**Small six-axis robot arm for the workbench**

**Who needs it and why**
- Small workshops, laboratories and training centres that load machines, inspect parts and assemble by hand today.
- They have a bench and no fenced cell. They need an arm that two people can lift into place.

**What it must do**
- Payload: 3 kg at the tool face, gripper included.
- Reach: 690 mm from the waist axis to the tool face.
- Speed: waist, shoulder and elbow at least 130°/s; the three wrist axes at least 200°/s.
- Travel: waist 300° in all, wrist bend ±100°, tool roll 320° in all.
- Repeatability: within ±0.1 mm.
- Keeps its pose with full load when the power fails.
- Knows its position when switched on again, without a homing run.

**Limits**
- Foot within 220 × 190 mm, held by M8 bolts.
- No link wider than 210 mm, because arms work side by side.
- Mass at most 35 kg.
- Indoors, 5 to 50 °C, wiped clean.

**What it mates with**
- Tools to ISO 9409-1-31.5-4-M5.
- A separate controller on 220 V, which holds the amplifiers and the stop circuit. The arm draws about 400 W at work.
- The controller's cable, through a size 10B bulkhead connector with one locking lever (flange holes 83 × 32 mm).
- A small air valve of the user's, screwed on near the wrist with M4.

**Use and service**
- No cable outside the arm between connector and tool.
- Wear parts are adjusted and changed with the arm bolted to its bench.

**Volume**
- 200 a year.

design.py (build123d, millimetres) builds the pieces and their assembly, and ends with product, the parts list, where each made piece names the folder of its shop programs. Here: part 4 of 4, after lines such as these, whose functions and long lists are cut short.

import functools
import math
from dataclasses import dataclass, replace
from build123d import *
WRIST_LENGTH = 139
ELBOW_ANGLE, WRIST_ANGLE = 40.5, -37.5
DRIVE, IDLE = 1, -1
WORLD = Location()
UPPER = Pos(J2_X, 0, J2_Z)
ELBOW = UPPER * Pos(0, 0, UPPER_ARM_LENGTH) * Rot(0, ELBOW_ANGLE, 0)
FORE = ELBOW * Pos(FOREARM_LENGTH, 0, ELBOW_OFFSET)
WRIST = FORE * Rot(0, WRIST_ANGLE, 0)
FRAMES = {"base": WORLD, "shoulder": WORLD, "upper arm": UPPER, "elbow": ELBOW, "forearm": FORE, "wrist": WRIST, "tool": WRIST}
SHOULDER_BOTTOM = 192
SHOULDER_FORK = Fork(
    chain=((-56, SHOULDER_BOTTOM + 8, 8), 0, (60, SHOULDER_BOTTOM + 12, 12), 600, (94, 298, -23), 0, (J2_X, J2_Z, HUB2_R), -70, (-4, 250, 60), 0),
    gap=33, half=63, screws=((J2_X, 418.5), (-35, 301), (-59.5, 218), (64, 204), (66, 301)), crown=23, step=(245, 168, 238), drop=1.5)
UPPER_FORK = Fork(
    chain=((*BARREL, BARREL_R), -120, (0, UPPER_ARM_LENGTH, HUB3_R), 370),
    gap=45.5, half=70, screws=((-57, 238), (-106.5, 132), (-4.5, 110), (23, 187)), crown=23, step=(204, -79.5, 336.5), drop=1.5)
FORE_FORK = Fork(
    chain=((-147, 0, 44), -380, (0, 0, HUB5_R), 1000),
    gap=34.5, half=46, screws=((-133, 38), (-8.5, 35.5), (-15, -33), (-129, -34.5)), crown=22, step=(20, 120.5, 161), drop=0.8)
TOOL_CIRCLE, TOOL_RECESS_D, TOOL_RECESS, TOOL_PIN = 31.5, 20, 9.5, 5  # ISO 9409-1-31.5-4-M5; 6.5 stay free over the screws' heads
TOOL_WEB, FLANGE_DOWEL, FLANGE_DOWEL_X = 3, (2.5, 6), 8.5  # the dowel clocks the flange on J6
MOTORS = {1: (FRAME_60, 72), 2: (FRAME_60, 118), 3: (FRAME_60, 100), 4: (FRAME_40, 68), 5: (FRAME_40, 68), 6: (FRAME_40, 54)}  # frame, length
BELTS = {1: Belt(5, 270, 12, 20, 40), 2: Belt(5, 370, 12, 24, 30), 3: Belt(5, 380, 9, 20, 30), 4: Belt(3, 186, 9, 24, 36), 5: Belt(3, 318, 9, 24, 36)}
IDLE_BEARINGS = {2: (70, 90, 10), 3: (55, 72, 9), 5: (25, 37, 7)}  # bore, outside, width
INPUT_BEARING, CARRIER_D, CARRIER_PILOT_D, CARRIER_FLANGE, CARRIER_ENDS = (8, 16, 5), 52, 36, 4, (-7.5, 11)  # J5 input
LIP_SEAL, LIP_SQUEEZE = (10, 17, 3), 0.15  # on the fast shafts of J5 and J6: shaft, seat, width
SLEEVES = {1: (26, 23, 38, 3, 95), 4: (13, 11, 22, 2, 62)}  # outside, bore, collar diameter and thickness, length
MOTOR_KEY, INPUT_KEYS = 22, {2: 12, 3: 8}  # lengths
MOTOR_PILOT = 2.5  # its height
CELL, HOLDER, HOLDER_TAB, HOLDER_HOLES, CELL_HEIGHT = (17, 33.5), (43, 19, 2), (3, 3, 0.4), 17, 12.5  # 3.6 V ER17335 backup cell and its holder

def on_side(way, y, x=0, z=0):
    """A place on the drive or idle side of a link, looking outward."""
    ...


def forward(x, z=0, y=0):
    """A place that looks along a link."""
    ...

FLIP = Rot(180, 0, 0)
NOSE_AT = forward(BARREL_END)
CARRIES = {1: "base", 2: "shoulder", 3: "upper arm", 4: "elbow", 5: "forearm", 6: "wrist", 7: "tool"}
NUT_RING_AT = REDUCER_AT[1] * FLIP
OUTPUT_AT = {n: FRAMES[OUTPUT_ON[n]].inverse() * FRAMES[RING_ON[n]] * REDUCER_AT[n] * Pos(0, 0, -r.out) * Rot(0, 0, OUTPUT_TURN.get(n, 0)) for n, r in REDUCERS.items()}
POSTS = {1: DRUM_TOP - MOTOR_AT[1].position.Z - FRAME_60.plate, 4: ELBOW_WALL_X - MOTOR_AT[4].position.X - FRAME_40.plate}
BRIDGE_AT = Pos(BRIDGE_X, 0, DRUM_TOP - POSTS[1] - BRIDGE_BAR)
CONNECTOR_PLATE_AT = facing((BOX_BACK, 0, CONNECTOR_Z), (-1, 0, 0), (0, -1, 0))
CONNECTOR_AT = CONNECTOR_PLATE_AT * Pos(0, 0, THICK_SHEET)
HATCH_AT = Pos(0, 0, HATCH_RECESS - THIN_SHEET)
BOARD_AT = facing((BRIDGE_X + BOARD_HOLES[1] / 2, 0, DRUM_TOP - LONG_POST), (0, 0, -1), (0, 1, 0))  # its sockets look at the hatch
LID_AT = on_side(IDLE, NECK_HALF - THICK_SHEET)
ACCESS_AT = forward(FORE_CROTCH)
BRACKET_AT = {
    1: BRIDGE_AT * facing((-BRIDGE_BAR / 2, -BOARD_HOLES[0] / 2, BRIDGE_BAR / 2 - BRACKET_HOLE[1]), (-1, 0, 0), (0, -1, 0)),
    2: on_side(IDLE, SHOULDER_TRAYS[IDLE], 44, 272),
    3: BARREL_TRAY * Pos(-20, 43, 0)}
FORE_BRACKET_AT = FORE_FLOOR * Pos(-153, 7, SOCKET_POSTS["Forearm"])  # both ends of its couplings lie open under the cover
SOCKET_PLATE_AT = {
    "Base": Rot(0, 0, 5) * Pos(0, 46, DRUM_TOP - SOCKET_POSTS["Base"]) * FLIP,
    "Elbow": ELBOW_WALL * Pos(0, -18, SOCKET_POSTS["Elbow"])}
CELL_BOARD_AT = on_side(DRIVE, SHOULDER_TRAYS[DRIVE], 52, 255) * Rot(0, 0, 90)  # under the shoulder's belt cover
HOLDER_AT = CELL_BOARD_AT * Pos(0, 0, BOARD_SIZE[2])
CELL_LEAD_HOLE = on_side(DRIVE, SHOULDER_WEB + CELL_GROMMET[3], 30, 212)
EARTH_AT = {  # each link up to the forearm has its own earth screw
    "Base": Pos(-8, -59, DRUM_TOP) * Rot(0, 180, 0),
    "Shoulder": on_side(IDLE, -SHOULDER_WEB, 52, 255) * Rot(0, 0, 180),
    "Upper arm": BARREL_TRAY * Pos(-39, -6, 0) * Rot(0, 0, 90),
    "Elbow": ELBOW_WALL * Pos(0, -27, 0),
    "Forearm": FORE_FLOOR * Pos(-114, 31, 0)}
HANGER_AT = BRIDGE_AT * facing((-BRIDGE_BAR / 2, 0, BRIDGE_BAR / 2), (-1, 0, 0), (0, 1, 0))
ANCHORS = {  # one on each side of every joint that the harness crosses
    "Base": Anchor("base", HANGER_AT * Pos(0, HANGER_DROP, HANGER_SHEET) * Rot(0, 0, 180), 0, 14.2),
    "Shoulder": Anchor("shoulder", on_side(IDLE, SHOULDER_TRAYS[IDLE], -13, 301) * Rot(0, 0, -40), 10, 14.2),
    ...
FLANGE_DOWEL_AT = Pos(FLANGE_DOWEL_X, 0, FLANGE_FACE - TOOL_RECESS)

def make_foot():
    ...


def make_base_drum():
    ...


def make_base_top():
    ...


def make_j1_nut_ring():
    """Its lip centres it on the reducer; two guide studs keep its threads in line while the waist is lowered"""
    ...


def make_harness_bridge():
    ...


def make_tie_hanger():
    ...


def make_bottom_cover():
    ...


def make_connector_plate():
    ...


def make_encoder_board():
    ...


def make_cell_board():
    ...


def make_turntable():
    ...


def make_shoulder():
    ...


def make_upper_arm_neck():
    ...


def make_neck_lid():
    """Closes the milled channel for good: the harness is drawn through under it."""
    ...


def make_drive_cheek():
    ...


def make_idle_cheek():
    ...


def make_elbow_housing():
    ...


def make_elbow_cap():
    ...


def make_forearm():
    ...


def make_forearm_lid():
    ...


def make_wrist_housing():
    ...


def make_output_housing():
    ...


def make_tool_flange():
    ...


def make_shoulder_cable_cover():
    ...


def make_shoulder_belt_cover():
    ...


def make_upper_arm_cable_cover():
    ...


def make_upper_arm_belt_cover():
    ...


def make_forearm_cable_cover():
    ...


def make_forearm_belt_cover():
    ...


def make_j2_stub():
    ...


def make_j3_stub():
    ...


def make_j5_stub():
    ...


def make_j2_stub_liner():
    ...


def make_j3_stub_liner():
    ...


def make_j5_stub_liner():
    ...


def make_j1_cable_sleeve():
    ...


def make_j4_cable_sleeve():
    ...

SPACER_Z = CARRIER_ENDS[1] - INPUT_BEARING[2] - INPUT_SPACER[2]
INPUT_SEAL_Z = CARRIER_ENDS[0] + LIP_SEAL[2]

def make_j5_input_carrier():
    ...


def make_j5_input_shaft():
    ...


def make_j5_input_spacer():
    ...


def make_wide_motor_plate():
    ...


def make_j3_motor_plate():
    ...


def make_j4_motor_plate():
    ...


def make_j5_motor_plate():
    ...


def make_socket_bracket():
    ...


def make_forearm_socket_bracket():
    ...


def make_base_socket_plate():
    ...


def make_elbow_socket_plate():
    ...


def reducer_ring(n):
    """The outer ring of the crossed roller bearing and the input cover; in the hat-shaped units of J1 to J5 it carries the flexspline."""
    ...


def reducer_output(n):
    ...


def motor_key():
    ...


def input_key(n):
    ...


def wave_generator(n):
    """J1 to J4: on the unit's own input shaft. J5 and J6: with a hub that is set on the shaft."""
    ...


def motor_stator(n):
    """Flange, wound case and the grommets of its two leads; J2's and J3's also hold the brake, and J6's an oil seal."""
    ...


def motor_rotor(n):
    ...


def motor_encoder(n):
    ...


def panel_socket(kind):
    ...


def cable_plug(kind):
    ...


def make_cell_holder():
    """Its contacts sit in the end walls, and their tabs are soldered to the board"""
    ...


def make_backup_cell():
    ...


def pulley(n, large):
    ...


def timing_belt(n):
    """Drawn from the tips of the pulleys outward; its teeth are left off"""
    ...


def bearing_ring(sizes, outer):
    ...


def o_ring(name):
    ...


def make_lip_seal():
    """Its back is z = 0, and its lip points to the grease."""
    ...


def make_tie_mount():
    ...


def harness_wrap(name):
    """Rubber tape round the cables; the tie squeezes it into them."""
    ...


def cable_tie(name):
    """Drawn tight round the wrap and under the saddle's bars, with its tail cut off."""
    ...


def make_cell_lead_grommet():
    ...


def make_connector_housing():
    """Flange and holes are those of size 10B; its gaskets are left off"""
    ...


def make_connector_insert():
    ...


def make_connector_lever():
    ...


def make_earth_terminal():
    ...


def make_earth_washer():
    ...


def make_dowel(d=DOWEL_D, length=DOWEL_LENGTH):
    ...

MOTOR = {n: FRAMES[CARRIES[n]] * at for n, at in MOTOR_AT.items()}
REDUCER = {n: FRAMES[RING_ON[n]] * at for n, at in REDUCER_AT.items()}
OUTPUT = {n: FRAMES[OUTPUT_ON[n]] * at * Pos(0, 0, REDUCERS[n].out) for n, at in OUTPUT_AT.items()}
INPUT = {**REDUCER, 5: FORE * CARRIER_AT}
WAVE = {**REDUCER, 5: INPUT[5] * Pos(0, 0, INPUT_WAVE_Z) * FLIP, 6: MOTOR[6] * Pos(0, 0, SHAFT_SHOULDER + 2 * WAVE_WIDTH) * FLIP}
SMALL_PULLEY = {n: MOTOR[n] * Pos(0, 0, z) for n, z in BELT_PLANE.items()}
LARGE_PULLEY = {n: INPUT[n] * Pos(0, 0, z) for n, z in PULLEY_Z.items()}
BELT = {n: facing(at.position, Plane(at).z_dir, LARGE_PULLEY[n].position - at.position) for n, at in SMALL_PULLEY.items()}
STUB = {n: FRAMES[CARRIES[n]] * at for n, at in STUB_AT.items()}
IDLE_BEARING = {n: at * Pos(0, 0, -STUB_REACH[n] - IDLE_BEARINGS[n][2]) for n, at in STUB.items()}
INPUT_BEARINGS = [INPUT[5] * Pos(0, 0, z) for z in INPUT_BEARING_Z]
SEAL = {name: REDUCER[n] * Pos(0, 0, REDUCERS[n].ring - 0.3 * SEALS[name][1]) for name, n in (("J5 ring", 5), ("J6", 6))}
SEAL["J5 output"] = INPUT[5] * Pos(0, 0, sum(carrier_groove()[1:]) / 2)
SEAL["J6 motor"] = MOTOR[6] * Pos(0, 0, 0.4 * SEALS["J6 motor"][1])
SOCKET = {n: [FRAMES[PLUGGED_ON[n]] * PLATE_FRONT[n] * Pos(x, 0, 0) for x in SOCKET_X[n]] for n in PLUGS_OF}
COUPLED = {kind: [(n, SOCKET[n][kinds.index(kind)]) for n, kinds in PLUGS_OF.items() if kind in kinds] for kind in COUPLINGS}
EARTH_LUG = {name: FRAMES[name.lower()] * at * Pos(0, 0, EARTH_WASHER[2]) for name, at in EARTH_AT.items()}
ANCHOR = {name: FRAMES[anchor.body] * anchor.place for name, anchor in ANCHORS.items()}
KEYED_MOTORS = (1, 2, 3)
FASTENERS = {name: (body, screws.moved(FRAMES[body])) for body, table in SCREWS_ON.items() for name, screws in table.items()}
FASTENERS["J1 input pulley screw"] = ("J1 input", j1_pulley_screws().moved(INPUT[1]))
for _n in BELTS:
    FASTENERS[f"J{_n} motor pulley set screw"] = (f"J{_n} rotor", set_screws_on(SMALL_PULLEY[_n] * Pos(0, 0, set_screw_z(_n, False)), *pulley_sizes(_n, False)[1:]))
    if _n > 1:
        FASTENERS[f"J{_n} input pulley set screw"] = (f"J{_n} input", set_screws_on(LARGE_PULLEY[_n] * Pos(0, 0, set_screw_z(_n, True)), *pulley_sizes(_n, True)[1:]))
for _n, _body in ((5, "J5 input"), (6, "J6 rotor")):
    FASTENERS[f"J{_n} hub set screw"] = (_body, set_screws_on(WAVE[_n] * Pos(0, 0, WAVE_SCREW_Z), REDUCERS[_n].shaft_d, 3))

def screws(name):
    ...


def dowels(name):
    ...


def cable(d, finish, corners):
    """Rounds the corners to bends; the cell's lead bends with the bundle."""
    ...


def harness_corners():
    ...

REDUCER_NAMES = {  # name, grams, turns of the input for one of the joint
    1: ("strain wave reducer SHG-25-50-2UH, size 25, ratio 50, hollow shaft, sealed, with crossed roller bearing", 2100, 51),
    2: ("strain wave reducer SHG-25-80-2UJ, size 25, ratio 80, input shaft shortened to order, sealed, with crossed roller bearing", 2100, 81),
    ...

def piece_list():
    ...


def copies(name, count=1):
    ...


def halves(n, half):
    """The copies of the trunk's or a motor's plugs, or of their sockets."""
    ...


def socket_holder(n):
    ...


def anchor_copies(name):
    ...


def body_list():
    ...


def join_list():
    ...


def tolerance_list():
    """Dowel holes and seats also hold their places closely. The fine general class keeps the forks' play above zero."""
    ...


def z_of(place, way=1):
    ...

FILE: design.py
AXES = {  # a point on the axis, its direction, and its range from the pose as drawn
    1: (WORLD.position, Vector(0, 0, 1), (-175, 175)),
    2: (UPPER.position, Vector(0, -1, 0), (-130, 50)),
    3: (ELBOW.position, Vector(0, 1, 0), (-120 - ELBOW_ANGLE, 50 - ELBOW_ANGLE)),
    4: (REDUCER[4].position, Plane(FORE).x_dir, (-175, 175)),
    5: (FORE.position, Vector(0, 1, 0), (-120 - WRIST_ANGLE, 120 - WRIST_ANGLE)),
    6: (REDUCER[6].position, Plane(WRIST).x_dir, (-180, 180))}
# Each torque is the lesser of the reducer's rating and of the motor's through the gearing at 70%.
# At top speed the J4 and J6 motors turn at 3,020 and 3,330 rpm: over their rated 3,000, and under their limit of 5,000.
RATINGS = {1: (45, 127, 176), 2: (82, 178, 176), 3: (44, 96, 148), 4: (7, 23, 237), 5: (7, 23, 237), 6: (3.5, 8.3, 400)}  # rated and peak N m, degrees a second


def joint_list():
    hinge = lambda name, n, moves, at: {"name": name, "type": "hinge", "on": CARRIES[n], "moves": moves, "at": at, "axis": AXES[n][1]}
    return ([hinge(f"J{n}", n, CARRIES[n + 1], at) | {"range": span} for n, (at, _, span) in AXES.items()]
            + [hinge(f"J{n} input", n, f"J{n} input", INPUT[n].position) for n in BELTS]
            + [hinge(f"J{n} rotor", n, f"J{n} rotor", MOTOR[n].position) for n in MOTORS])


def couple_list():
    return ([{"follows": f"J{n} input" if n in BELTS else f"J{n} rotor", "drive": f"J{n}", "ratio": ratio, "unit": True,
              "between": [f"J{n} wave generator-1", f"J{n} reducer {'ring' if n == 5 else 'output'}-1"]} for n, (_, _, ratio) in REDUCER_NAMES.items()]
            + [{"follows": f"J{n} rotor", "drive": f"J{n} input", "between": [f"J{n} motor pulley-1", f"J{n} input pulley-1"], "belt": f"J{n} belt-1"} for n in BELTS])


# ---------------------------------------------------------------- order of assembly
UP, DOWN, TO_DRIVE, TO_IDLE = (0, 0, 1), (0, 0, -1), (0, DRIVE, 0), (0, IDLE, 0)


def put(names, way=None, travel=150):
    step = {"put": [names] if isinstance(names, str) else names}
    return step | {"from": way, "travel": travel} if way is not None else step


def fasten(name):
    s = FASTENERS[name][1]
    return put(copies(name), z_of(s.places[0]), s.length + 5)


def set_on_shaft(hub):
    name = f"{hub} set screw"
    return [put(copy, z_of(place), 20) for copy, place in zip(copies(name), FASTENERS[name][1].places)]


def group(name, *steps):
    return {"group": name, "steps": list(steps)}


def reducer_unit(n):
    return [f"J{n} reducer ring-1", f"J{n} reducer output-1"] + [f"J{n} wave generator-1"] * (n < 5)


def motor_unit(n):
    return [f"J{n} motor stator-1", f"J{n} motor rotor-1", f"J{n} encoder-1"] + ["J6 motor oil seal-1"] * (n == 6)


def plug_in(n):
    return put(halves(n, "plug"), z_of(SOCKET[n][0]), 12)


def fit_sockets(screw_name, *motors):
    """The wired sockets are snapped into their plate from behind, in the open, and the plate is screwed in with them."""
    name, sockets = screw_name.replace("screw", "sockets"), [copy for n in motors for copy in halves(n, "socket")]
    return [group(name, put(socket_holder(motors[0])), put(sockets, z_of(SOCKET[motors[0]][0], -1), 50)),
            put(f"@{name}", z_of(FASTENERS[screw_name][1].places[0])), fasten(screw_name)]


def fit_mount(name):
    posts = [fasten(f"{name} mount post")] if ANCHORS[name].post else []
    return [*posts, put(anchor_copies(name)[0], z_of(ANCHOR[name])), fasten(f"{name} mount screw")]


def tie_down(name):
    _, wrap, tie = anchor_copies(name)
    return [put(wrap) | {"in_place": "wound"}, put(tie) | {"in_place": "tied"}]


def fit_earth(name, aside=None):
    n, way = list(EARTH_AT).index(name) + 1, z_of(EARTH_LUG[name])
    terminal = {"put": [f"Earth terminal-{n}"], "path": [way * 5, aside, way * 150]} if aside else put(f"Earth terminal-{n}", way)
    return [put(f"Earth washer-{n}", way), terminal, fasten(f"{name} earth screw")]


def fit_input_pulley(n):
    key = [put(f"J{n} input key-1", Plane(INPUT[n]).x_dir, 10)] * (n in INPUT_KEYS)
    return [*key, put(f"J{n} input pulley-1", z_of(INPUT[n]), 30), *([fasten("J1 input pulley screw")] if n == 1 else set_on_shaft(f"J{n} input pulley"))]


def fit_motor(n):
    """Pulley, plate and belt go on the motor at the bench; the belt slides on to the plain input pulley as the motor goes in."""
    shaft, from_behind = z_of(MOTOR[n]), n in POSTS
    way, key = shaft * (-1 if from_behind else 1), [put(f"Motor key-{n}", Plane(MOTOR[n]).x_dir, 10)] * (n in KEYED_MOTORS)
    bench = group(f"J{n} drive", put(motor_unit(n)), *key, put(f"J{n} motor pulley-1", shaft, 30), *set_on_shaft(f"J{n} motor pulley"),
                  put(f"Wide motor plate-{n}" if n < 3 else f"J{n} motor plate-1", shaft, 40), fasten(f"J{n} motor screw"),
                  {"put": [f"J{n} belt-1"], "path": [Plane(BELT[n]).x_dir * -BELTS[n].centres, shaft * 30]})
    posts = [fasten(f"J{n} motor post")] if from_behind else []
    return [bench, *posts, put(f"@J{n} drive", way), fasten(f"J{n} plate screw")]


def fit_stub(n):
    """The bearing is pressed on its stub at the bench, and slides into the link through the cheek's bore."""
    bench = group(f"J{n} idler", put(f"J{n} stub-1"), put([f"J{n} bearing inner ring-1", f"J{n} bearing outer ring-1"], TO_DRIVE), put(f"J{n} stub liner-1", TO_IDLE))
    return [bench, put(f"@J{n} idler", TO_IDLE), fasten(f"J{n} stub screw")]


def fit_fork_joint(n):
    return [put(reducer_unit(n), TO_DRIVE), fasten(f"J{n} ring screw"), fasten(f"J{n} output screw"), *fit_stub(n), *fit_input_pulley(n), *fit_motor(n),
            *fit_earth(CARRIES[n].capitalize()), *fit_sockets(f"J{n} bracket screw", n), plug_in(n)]


def close_fork(name):
    return [*fit_mount(name), *tie_down(name), put(f"{name} belt cover-1", TO_DRIVE), fasten(f"{name} belt cover screw"),
            put(f"{name} cable cover-1", TO_IDLE), fasten(f"{name} cable cover screw")]

def order_list():
    """J6's leads lie coiled in the wrist while it enters the fork; then their plugs are drawn out through cheek and stub."""
    ahead, nose, back = Plane(FORE).x_dir, Plane(WRIST).x_dir, (-1, 0, 0)
    bearing = lambda k: [f"J5 input bearing inner ring-{k}", f"J5 input bearing outer ring-{k}"]
    return [
        put("Base drum-1"), put(copies("Drum dowel"), UP), put("Base top-1", UP), fasten("Base top screw"),
        put("Connector plate-1", back), fasten("Connector plate screw"),
        put(["Connector housing-1", "Connector insert-1", "Connector lever-1"], back), fasten("Connector screw"), *fit_earth("Base"),
        group("waist", put(reducer_unit(1)), put("J1 nut ring-1", UP), put("Turntable-1", UP), fasten("J1 output screw"), put("J1 cable sleeve-1", UP),
              put(copies("Shoulder dowel"), UP), put("Shoulder-1", UP), fasten("Shoulder screw"), *fit_input_pulley(1)),
        put("@waist", UP), fasten("J1 ring screw"), *fit_motor(1),
        group("bridge", put("Harness bridge-1"), put("Tie hanger-1", back), fasten("Hanger screw"), *fit_mount("Base"), fasten("Short board post"),
              *fit_sockets("J1 bracket screw", 1)),
        fasten("Bridge post"), fasten("Long board post"), put("@bridge", DOWN), fasten("Bridge screw"),
        {"put": ["Encoder board-1"], "path": [(0, 0, -10), (-0.6, 0, 0), (0, 0, -100)]}, fasten("Board screw"), plug_in(1),
        fasten("Base plate post"), *fit_sockets("Base plate screw", "trunk"), plug_in("trunk"), *tie_down("Base"),
        group("foot", put("Foot-1"), put(copies("Foot dowel"), UP)),
        put("@foot", DOWN), fasten("Foot screw"), put("Bottom cover-1", DOWN), fasten("Bottom cover screw"),
        group("upper arm", put("Upper arm neck-1"), put("Neck lid-1", TO_IDLE), fasten("Neck lid screw"),
              put(copies("Drive cheek dowel"), TO_DRIVE), put("Drive cheek-1", TO_DRIVE), fasten("Drive cheek screw"),
              put(copies("Idle cheek dowel"), TO_IDLE), put("Idle cheek-1", TO_IDLE), fasten("Idle cheek screw")),
        put("@upper arm", UP), *fit_fork_joint(2),
        group("cell board", put("Cell board-1"), put("Cell holder-1", TO_DRIVE)),
        put("Cell lead grommet-1", TO_DRIVE), put("@cell board", TO_DRIVE), fasten("Cell holder screw"), put("Backup cell-1", TO_DRIVE),
        group("J4 gear", put(reducer_unit(4)), *fit_input_pulley(4), put("Elbow housing-1", -ahead), fasten("J4 ring screw")),
        put("@J4 gear", UP), *fit_fork_joint(3), *fit_earth("Elbow", aside=(0, -3, 0)), fasten("Elbow plate post"), *fit_mount("Elbow"), *fit_motor(4),
        *fit_sockets("Elbow plate screw", 4), plug_in(4), *tie_down("Elbow"),
        put("J4 cable sleeve-1", ahead), put("Forearm-1", ahead), fasten("J4 output screw"), put("Forearm lid-1", ahead), fasten("Forearm lid screw"),
        group("J6 gear", put(reducer_unit(6)), put("Tool flange dowel-1", nose)),
        group("J6 drive", put(motor_unit(6)), put("J6 motor O-ring-1", nose), put("J6 wave generator-1", nose), *set_on_shaft("J6 hub"),
              put("Output housing-1", nose), fasten("J6 motor screw"), put("J6 O-ring-1", nose), put("@J6 gear", nose), fasten("J6 ring screw")),
        group("J5 gear", put(reducer_unit(5)), put("J5 ring O-ring-1", TO_IDLE)),
        group("wrist", put("Wrist housing-1"), put("@J5 gear", TO_DRIVE), fasten("J5 ring screw"),
              put("@J6 drive", nose), fasten("Output housing screw"), *fit_mount("Wrist"), *tie_down("Wrist"), put("Tool flange-1", nose), fasten("J6 output screw")),
        put("@wrist", ahead),
        group("J5 input", put("J5 input shaft-1"), put(bearing(1), TO_DRIVE), put("J5 input spacer-1", TO_DRIVE), put("J5 input carrier-1", TO_DRIVE),
              put(bearing(2), TO_DRIVE), put("J5 shaft seal-1", TO_IDLE), put("J5 output O-ring-1", TO_IDLE), *fit_input_pulley(5),
              put("J5 wave generator-1", TO_IDLE), *set_on_shaft("J5 hub")),
        put("@J5 input", TO_DRIVE), fasten("J5 output screw"), *fit_stub(5), *fit_motor(5),
        *fit_mount("Root"), *tie_down("Root"), *fit_earth("Forearm"), fasten("Forearm bracket post"), *fit_sockets("Forearm bracket screw", 5, 6), plug_in(5), plug_in(6),
        put("Elbow cap-1", -ahead), fasten("Cap top screw"), fasten("Cap bottom screw"),
        *close_fork("Shoulder"), *close_fork("Upper arm"), *close_fork("Forearm")]


def tool_down(waist, lean, drop, roll=0):
    return {"J1": waist, "J2": -lean, "J3": drop - ELBOW_ANGLE, "J4": 0, "J5": 90 - lean - drop - WRIST_ANGLE, "J6": roll}


if __name__ == "__main__":
    assembly = Compound(children=[
        WORLD * make_foot(),  # Foot-1
        WORLD * make_base_drum(),  # Base drum-1
        WORLD * make_base_top(),  # Base top-1
        HATCH_AT * make_bottom_cover(),  # Bottom cover-1
        BOARD_AT * make_encoder_board(),  # Encoder board-1
        *screws("Short board post"),  # Short board post
        *screws("Long board post"),  # Long board post
        CONNECTOR_PLATE_AT * make_connector_plate(),  # Connector plate-1
        CONNECTOR_AT * make_connector_housing(),  # Connector housing-1
        CONNECTOR_AT * make_connector_insert(),  # Connector insert-1
        CONNECTOR_AT * make_connector_lever(),  # Connector lever-1
        BRIDGE_AT * make_harness_bridge(),  # Harness bridge-1
        HANGER_AT * make_tie_hanger(),  # Tie hanger-1
        *screws("Hanger screw"),  # Hanger screw
        *screws("Bridge screw"),  # Bridge screw
        *screws("Bridge post"),  # Bridge post
        *screws("Foot screw"),  # Foot screw
        *screws("Base top screw"),  # Base top screw
        *screws("Bottom cover screw"),  # Bottom cover screw
        *screws("Board screw"),  # Board screw
        *screws("Connector plate screw"),  # Connector plate screw
        *screws("Connector screw"),  # Connector screw
        *dowels("Foot dowel"),  # Foot dowel
        *dowels("Drum dowel"),  # Drum dowel
        REDUCER[1] * reducer_ring(1),  # J1 reducer ring-1
        OUTPUT[1] * reducer_output(1),  # J1 reducer output-1
        WAVE[1] * wave_generator(1),  # J1 wave generator-1
        MOTOR[1] * motor_stator(1),  # J1 motor stator-1
        MOTOR[1] * motor_rotor(1),  # J1 motor rotor-1
        MOTOR[1] * motor_encoder(1),  # J1 encoder-1
        NUT_RING_AT * make_j1_nut_ring(),  # J1 nut ring-1
        *screws("J1 ring screw"),  # J1 ring screw
        *screws("J1 output screw"),  # J1 output screw
        *screws("J1 motor screw"),  # J1 motor screw
        MOTOR[1] * make_wide_motor_plate(),  # Wide motor plate-1
        SMALL_PULLEY[1] * pulley(1, large=False),  # J1 motor pulley-1
        LARGE_PULLEY[1] * pulley(1, large=True),  # J1 input pulley-1
        BELT[1] * timing_belt(1),  # J1 belt-1
        *screws("J1 plate screw"),  # J1 plate screw
        *screws("J1 motor pulley set screw"),  # J1 motor pulley set screw
        *screws("J1 input pulley screw"),  # J1 input pulley screw
        *screws("J1 motor post"),  # J1 motor post
        WORLD * make_turntable(),  # Turntable-1
        Pos(0, 0, SHOULDER_BOTTOM) * make_j1_cable_sleeve(),  # J1 cable sleeve-1
        WORLD * make_shoulder(),  # Shoulder-1
        *screws("Shoulder screw"),  # Shoulder screw
        *dowels("Shoulder dowel"),  # Shoulder dowel
        on_side(DRIVE, SHOULDER_FORK.half) * make_shoulder_belt_cover(),  # Shoulder belt cover-1
        on_side(IDLE, SHOULDER_FORK.half) * make_shoulder_cable_cover(),  # Shoulder cable cover-1
        *screws("Shoulder belt cover screw"),  # Shoulder belt cover screw
        *screws("Shoulder cable cover screw"),  # Shoulder cable cover screw
        REDUCER[2] * reducer_ring(2),  # J2 reducer ring-1
        OUTPUT[2] * reducer_output(2),  # J2 reducer output-1
        WAVE[2] * wave_generator(2),  # J2 wave generator-1
        MOTOR[2] * motor_stator(2),  # J2 motor stator-1
        MOTOR[2] * motor_rotor(2),  # J2 motor rotor-1
        MOTOR[2] * motor_encoder(2),  # J2 encoder-1
        *screws("J2 ring screw"),  # J2 ring screw
        *screws("J2 output screw"),  # J2 output screw
        *screws("J2 motor screw"),  # J2 motor screw
        MOTOR[2] * make_wide_motor_plate(),  # Wide motor plate-2
        SMALL_PULLEY[2] * pulley(2, large=False),  # J2 motor pulley-1
        LARGE_PULLEY[2] * pulley(2, large=True),  # J2 input pulley-1
        INPUT[2] * input_key(2),  # J2 input key-1
        BELT[2] * timing_belt(2),  # J2 belt-1
        *screws("J2 plate screw"),  # J2 plate screw
        *screws("J2 motor pulley set screw"),  # J2 motor pulley set screw
        *screws("J2 input pulley set screw"),  # J2 input pulley set screw
        STUB[2] * make_j2_stub(),  # J2 stub-1
        STUB[2] * make_j2_stub_liner(),  # J2 stub liner-1
        IDLE_BEARING[2] * bearing_ring(IDLE_BEARINGS[2], outer=False),  # J2 bearing inner ring-1
        IDLE_BEARING[2] * bearing_ring(IDLE_BEARINGS[2], outer=True),  # J2 bearing outer ring-1
        *screws("J2 stub screw"),  # J2 stub screw
        UPPER * make_upper_arm_neck(),  # Upper arm neck-1
        UPPER * make_drive_cheek(),  # Drive cheek-1
        UPPER * make_idle_cheek(),  # Idle cheek-1
        UPPER * LID_AT * make_neck_lid(),  # Neck lid-1
        *screws("Neck lid screw"),  # Neck lid screw
        *screws("Drive cheek screw"),  # Drive cheek screw
        *screws("Idle cheek screw"),  # Idle cheek screw
        *dowels("Drive cheek dowel"),  # Drive cheek dowel
        *dowels("Idle cheek dowel"),  # Idle cheek dowel
        UPPER * on_side(DRIVE, UPPER_FORK.half) * make_upper_arm_belt_cover(),  # Upper arm belt cover-1
        UPPER * on_side(IDLE, UPPER_FORK.half) * make_upper_arm_cable_cover(),  # Upper arm cable cover-1
        *screws("Upper arm belt cover screw"),  # Upper arm belt cover screw
        *screws("Upper arm cable cover screw"),  # Upper arm cable cover screw
        REDUCER[3] * reducer_ring(3),  # J3 reducer ring-1
        OUTPUT[3] * reducer_output(3),  # J3 reducer output-1
        WAVE[3] * wave_generator(3),  # J3 wave generator-1
        MOTOR[3] * motor_stator(3),  # J3 motor stator-1
        MOTOR[3] * motor_rotor(3),  # J3 motor rotor-1
        MOTOR[3] * motor_encoder(3),  # J3 encoder-1
        *screws("J3 ring screw"),  # J3 ring screw
        *screws("J3 output screw"),  # J3 output screw
        *screws("J3 motor screw"),  # J3 motor screw
        MOTOR[3] * make_j3_motor_plate(),  # J3 motor plate-1
        SMALL_PULLEY[3] * pulley(3, large=False),  # J3 motor pulley-1
        LARGE_PULLEY[3] * pulley(3, large=True),  # J3 input pulley-1
        INPUT[3] * input_key(3),  # J3 input key-1
        BELT[3] * timing_belt(3),  # J3 belt-1
        *screws("J3 plate screw"),  # J3 plate screw
        *screws("J3 motor pulley set screw"),  # J3 motor pulley set screw
        *screws("J3 input pulley set screw"),  # J3 input pulley set screw
        STUB[3] * make_j3_stub(),  # J3 stub-1
        STUB[3] * make_j3_stub_liner(),  # J3 stub liner-1
        IDLE_BEARING[3] * bearing_ring(IDLE_BEARINGS[3], outer=False),  # J3 bearing inner ring-1
        IDLE_BEARING[3] * bearing_ring(IDLE_BEARINGS[3], outer=True),  # J3 bearing outer ring-1
        *screws("J3 stub screw"),  # J3 stub screw
        ELBOW * make_elbow_housing(),  # Elbow housing-1
        ELBOW * make_elbow_cap(),  # Elbow cap-1
        *screws("Cap top screw"),  # Cap top screw
        *screws("Cap bottom screw"),  # Cap bottom screw
        REDUCER[4] * reducer_ring(4),  # J4 reducer ring-1
        OUTPUT[4] * reducer_output(4),  # J4 reducer output-1
        WAVE[4] * wave_generator(4),  # J4 wave generator-1
        MOTOR[4] * motor_stator(4),  # J4 motor stator-1
        MOTOR[4] * motor_rotor(4),  # J4 motor rotor-1
        MOTOR[4] * motor_encoder(4),  # J4 encoder-1
        *screws("J4 ring screw"),  # J4 ring screw
        *screws("J4 output screw"),  # J4 output screw
        *screws("J4 motor screw"),  # J4 motor screw
        MOTOR[4] * make_j4_motor_plate(),  # J4 motor plate-1
        SMALL_PULLEY[4] * pulley(4, large=False),  # J4 motor pulley-1
        LARGE_PULLEY[4] * pulley(4, large=True),  # J4 input pulley-1
        BELT[4] * timing_belt(4),  # J4 belt-1
        *screws("J4 plate screw"),  # J4 plate screw
        *screws("J4 motor pulley set screw"),  # J4 motor pulley set screw
        *screws("J4 input pulley set screw"),  # J4 input pulley set screw
        *screws("J4 motor post"),  # J4 motor post
        FORE * OUTPUT_AT[4] * FLIP * Pos(0, 0, SLEEVES[4][3]) * make_j4_cable_sleeve(),  # J4 cable sleeve-1
        FORE * make_forearm(),  # Forearm-1
        FORE * ACCESS_AT * make_forearm_lid(),  # Forearm lid-1
        *screws("Forearm lid screw"),  # Forearm lid screw
        FORE * on_side(DRIVE, FORE_FORK.half) * make_forearm_belt_cover(),  # Forearm belt cover-1
        FORE * on_side(IDLE, FORE_FORK.half) * make_forearm_cable_cover(),  # Forearm cable cover-1
        *screws("Forearm belt cover screw"),  # Forearm belt cover screw
        *screws("Forearm cable cover screw"),  # Forearm cable cover screw
        REDUCER[5] * reducer_ring(5),  # J5 reducer ring-1
        OUTPUT[5] * reducer_output(5),  # J5 reducer output-1
        WAVE[5] * wave_generator(5),  # J5 wave generator-1
        MOTOR[5] * motor_stator(5),  # J5 motor stator-1
        MOTOR[5] * motor_rotor(5),  # J5 motor rotor-1
        MOTOR[5] * motor_encoder(5),  # J5 encoder-1
        *screws("J5 ring screw"),  # J5 ring screw
        *screws("J5 output screw"),  # J5 output screw
        *screws("J5 motor screw"),  # J5 motor screw
        MOTOR[5] * make_j5_motor_plate(),  # J5 motor plate-1
        SMALL_PULLEY[5] * pulley(5, large=False),  # J5 motor pulley-1
        LARGE_PULLEY[5] * pulley(5, large=True),  # J5 input pulley-1
        BELT[5] * timing_belt(5),  # J5 belt-1
        *screws("J5 plate screw"),  # J5 plate screw
        *screws("J5 motor pulley set screw"),  # J5 motor pulley set screw
        *screws("J5 input pulley set screw"),  # J5 input pulley set screw
        STUB[5] * make_j5_stub(),  # J5 stub-1
        STUB[5] * make_j5_stub_liner(),  # J5 stub liner-1
        IDLE_BEARING[5] * bearing_ring(IDLE_BEARINGS[5], outer=False),  # J5 bearing inner ring-1
        IDLE_BEARING[5] * bearing_ring(IDLE_BEARINGS[5], outer=True),  # J5 bearing outer ring-1
        *screws("J5 stub screw"),  # J5 stub screw
        *screws("J5 hub set screw"),  # J5 hub set screw
        INPUT[5] * make_j5_input_carrier(),  # J5 input carrier-1
        INPUT[5] * make_j5_input_shaft(),  # J5 input shaft-1
        INPUT[5] * Pos(0, 0, SPACER_Z) * make_j5_input_spacer(),  # J5 input spacer-1
        INPUT[5] * Pos(0, 0, INPUT_SEAL_Z) * FLIP * make_lip_seal(),  # J5 shaft seal-1
        *[place * bearing_ring(INPUT_BEARING, outer=False) for place in INPUT_BEARINGS],  # J5 input bearing inner ring
        *[place * bearing_ring(INPUT_BEARING, outer=True) for place in INPUT_BEARINGS],  # J5 input bearing outer ring
        SEAL["J5 output"] * o_ring("J5 output"),  # J5 output O-ring-1
        SEAL["J5 ring"] * o_ring("J5 ring"),  # J5 ring O-ring-1
        WRIST * make_wrist_housing(),  # Wrist housing-1
        WRIST * NOSE_AT * make_output_housing(),  # Output housing-1
        *screws("Output housing screw"),  # Output housing screw
        REDUCER[6] * reducer_ring(6),  # J6 reducer ring-1
        OUTPUT[6] * reducer_output(6),  # J6 reducer output-1
        WAVE[6] * wave_generator(6),  # J6 wave generator-1
        MOTOR[6] * motor_stator(6),  # J6 motor stator-1
        MOTOR[6] * motor_rotor(6),  # J6 motor rotor-1
        MOTOR[6] * motor_encoder(6),  # J6 encoder-1
        *screws("J6 ring screw"),  # J6 ring screw
        *screws("J6 output screw"),  # J6 output screw
        *screws("J6 motor screw"),  # J6 motor screw
        *screws("J6 hub set screw"),  # J6 hub set screw
        SEAL["J6"] * o_ring("J6"),  # J6 O-ring-1
        SEAL["J6 motor"] * o_ring("J6 motor"),  # J6 motor O-ring-1
        MOTOR[6] * Pos(0, 0, MOTOR_PILOT - LIP_SEAL[2]) * make_lip_seal(),  # J6 motor oil seal-1
        WRIST * NOSE_AT * make_tool_flange(),  # Tool flange-1
        WRIST * NOSE_AT * FLANGE_DOWEL_AT * FLIP * make_dowel(*FLANGE_DOWEL),  # Tool flange dowel-1
        *[MOTOR[n] * motor_key() for n in KEYED_MOTORS],  # Motor key
        *[place * make_tie_mount() for place in ANCHOR.values()],  # Tie mount
        *screws("Base mount screw"),  # Base mount screw
        ANCHOR["Base"] * harness_wrap("Base"),  # Base harness wrap-1
        ANCHOR["Base"] * cable_tie("Base"),  # Base cable tie-1
        *screws("Shoulder mount post"),  # Shoulder mount post
        *screws("Shoulder mount screw"),  # Shoulder mount screw
        ANCHOR["Shoulder"] * harness_wrap("Shoulder"),  # Shoulder harness wrap-1
        ANCHOR["Shoulder"] * cable_tie("Shoulder"),  # Shoulder cable tie-1
        *screws("Upper arm mount post"),  # Upper arm mount post
        *screws("Upper arm mount screw"),  # Upper arm mount screw
        ANCHOR["Upper arm"] * harness_wrap("Upper arm"),  # Upper arm harness wrap-1
        ANCHOR["Upper arm"] * cable_tie("Upper arm"),  # Upper arm cable tie-1
        *screws("Elbow mount post"),  # Elbow mount post
        *screws("Elbow mount screw"),  # Elbow mount screw
        ANCHOR["Elbow"] * harness_wrap("Elbow"),  # Elbow harness wrap-1
        ANCHOR["Elbow"] * cable_tie("Elbow"),  # Elbow cable tie-1
        *screws("Root mount post"),  # Root mount post
        *screws("Root mount screw"),  # Root mount screw
        ANCHOR["Root"] * harness_wrap("Root"),  # Root harness wrap-1
        ANCHOR["Root"] * cable_tie("Root"),  # Root cable tie-1
        *screws("Forearm mount screw"),  # Forearm mount screw
        ANCHOR["Forearm"] * harness_wrap("Forearm"),  # Forearm harness wrap-1
        ANCHOR["Forearm"] * cable_tie("Forearm"),  # Forearm cable tie-1
        *screws("Wrist mount screw"),  # Wrist mount screw
        ANCHOR["Wrist"] * harness_wrap("Wrist"),  # Wrist harness wrap-1
        ANCHOR["Wrist"] * cable_tie("Wrist"),  # Wrist cable tie-1
        *[FRAMES[CARRIES[n]] * at * make_socket_bracket() for n, at in BRACKET_AT.items()],  # Socket bracket
        ELBOW * SOCKET_PLATE_AT["Elbow"] * make_elbow_socket_plate(),  # Elbow socket plate-1
        SOCKET_PLATE_AT["Base"] * make_base_socket_plate(),  # Base socket plate-1
        FORE * FORE_BRACKET_AT * make_forearm_socket_bracket(),  # Forearm socket bracket-1
        *screws("J1 bracket screw"),  # J1 bracket screw
        *screws("J2 bracket screw"),  # J2 bracket screw
        *screws("J3 bracket screw"),  # J3 bracket screw
        *screws("Elbow plate post"),  # Elbow plate post
        *screws("Elbow plate screw"),  # Elbow plate screw
        *screws("Base plate post"),  # Base plate post
        *screws("Base plate screw"),  # Base plate screw
        *screws("Forearm bracket post"),  # Forearm bracket post
        *screws("Forearm bracket screw"),  # Forearm bracket screw
        *[place * panel_socket("Trunk") for _, place in COUPLED["Trunk"]],  # Trunk socket
        *[place * cable_plug("Trunk") for _, place in COUPLED["Trunk"]],  # Trunk plug
        *[place * panel_socket("Large power") for _, place in COUPLED["Large power"]],  # Large power socket
        *[place * cable_plug("Large power") for _, place in COUPLED["Large power"]],  # Large power plug
        *[place * panel_socket("Small power") for _, place in COUPLED["Small power"]],  # Small power socket
        *[place * cable_plug("Small power") for _, place in COUPLED["Small power"]],  # Small power plug
        *[place * panel_socket("Encoder") for _, place in COUPLED["Encoder"]],  # Encoder socket
        *[place * cable_plug("Encoder") for _, place in COUPLED["Encoder"]],  # Encoder plug
        *[place * panel_socket("Slim power") for _, place in COUPLED["Slim power"]],  # Slim power socket
        *[place * cable_plug("Slim power") for _, place in COUPLED["Slim power"]],  # Slim power plug
        *[place * panel_socket("Slim encoder") for _, place in COUPLED["Slim encoder"]],  # Slim encoder socket
        *[place * cable_plug("Slim encoder") for _, place in COUPLED["Slim encoder"]],  # Slim encoder plug
        CELL_BOARD_AT * make_cell_board(),  # Cell board-1
        CELL_LEAD_HOLE * make_cell_lead_grommet(),  # Cell lead grommet-1
        HOLDER_AT * make_cell_holder(),  # Cell holder-1
        HOLDER_AT * forward(0, CELL_HEIGHT) * make_backup_cell(),  # Backup cell-1
        *screws("Cell holder screw"),  # Cell holder screw
        *[place * make_earth_washer() for place in EARTH_LUG.values()],  # Earth washer
        *[place * make_earth_terminal() for place in EARTH_LUG.values()],  # Earth terminal
        *screws("Base earth screw"),  # Base earth screw
        *screws("Shoulder earth screw"),  # Shoulder earth screw
        *screws("Upper arm earth screw"),  # Upper arm earth screw
        *screws("Elbow earth screw"),  # Elbow earth screw
        *screws("Forearm earth screw"),  # Forearm earth screw
    ])

    product = {
        "name": "six-axis robot arm, 3 kg payload, 690 mm reach",
        "yearly": 200,
        "pieces": piece_list(),
        "bodies": body_list(),
        "joins": join_list(),
        "tolerances": tolerance_list(),
        "joints": joint_list(),
        "couples": couple_list(),
        "drives": [{"joint": f"J{n}", "by": [f"J{n} motor stator-1", f"J{n} motor rotor-1"], "rated": rated, "peak": peak, "speed": speed, "brake": n in (2, 3)}
                   for n, (rated, peak, speed) in RATINGS.items()],
        "tools": [{"on": "Tool flange-1", "at": (WRIST * Pos(WRIST_LENGTH, 0, 0)).position, "payload_kg": 3}],
        # Supply rails, all but the backup from the separate controller through the base connector (10 A a contact):
        #   motor power: six servo amplifiers on 220 V, U V W and earth to each motor by its orange cable, for J2 to J6 through the trunk's coupling;
        #     J2 2.5 A rated and 7.5 A peak, J1 and J3 1.5 and 4.5 A (0.5 mm2), J4 and J5 1 and 3 A, J6 0.6 and 1.8 A (0.25 mm2);
        #   brakes: 24 V, 0.3 A each, from the controller's brake relays, by two more cores in the J2 and J3 orange cables;
        #   encoders: 5 V, 0.6 A in all, and six RS-485 pairs by the thick green cable to the encoder board, then one green cable to each encoder;
        #   screens: each green cable has twisted pairs in a spiral copper screen, whose drain wire passes every plug on a contact of its own,
        #     and is earthed by the board's screws and at the connector's EMC housing;
        #   encoder backup: the 3.6 V cell in the shoulder, through fuse, resistor and diode on the cell board (3.6 mA at most),
        #     then by the red twin lead to the encoder board, 60 uA, and on by two cores of each green cable;
        #   protective earth: a yellow wire of 1.5 mm2 from the connector to the base; an earth core of 0.75 mm2 in each orange cable,
        #     and a yellow wire from it to the earth screw of shoulder, upper arm, elbow and forearm; the wrist by the J6 motor's flange.
        #     The anodising is masked in threads and on the seats of screws and motors, which bonds each cover, lid and plate to its link.
        # The stop button is on the controller: it opens both channels of the amplifiers' supply and drops the brakes.
        # The breaker, the rails' fuses and each motor's current limit and overload trip are in the controller too.
        # The cables that cross a joint are torsion-grade robot cable, FEP cores under slip tape, rated for +/-450 degrees in 0.5 m.
        # From tie to tie, J1 twists them by 260 degrees in 0.5 m and J4 by 360.
        # The harness unplugs on one side of each hollow shaft: the J1 belt comes off over the trunk's and the board's plugs,
        # and the slim plugs draw back one by one through the J4 sleeve, which frees the J4 belt and the forearm.
        "cables": [cable(*run) for run in harness_corners()],
        "order": order_list(),
        "show": [
            {"move": tool_down(-70, 25, 10), "seconds": 1},
            {"move": tool_down(-70, 45, 15), "seconds": 0.6},
            {"move": tool_down(-70, 20, 5), "seconds": 0.6},
            {"move": {"J1": 0, "J2": 15, "J3": -60, "J4": 90, "J5": -20, "J6": -120}, "seconds": 1.2},
            {"move": tool_down(110, 20, 5, 90), "seconds": 1.2},
            {"move": tool_down(110, 45, 15, 90), "seconds": 0.6},
            {"move": {f"J{n}": 0 for n in AXES}, "seconds": 1.2}],
        "stands": False,
        "mounted": ["Foot-1"],
        "spec": {"grams": 25000, "volts": 220, "watts": 400, "celsius": [5, 50], "mates": [["Tool flange-1", f"PCD {TOOL_CIRCLE}"]]},  # the watts are an estimate
    }
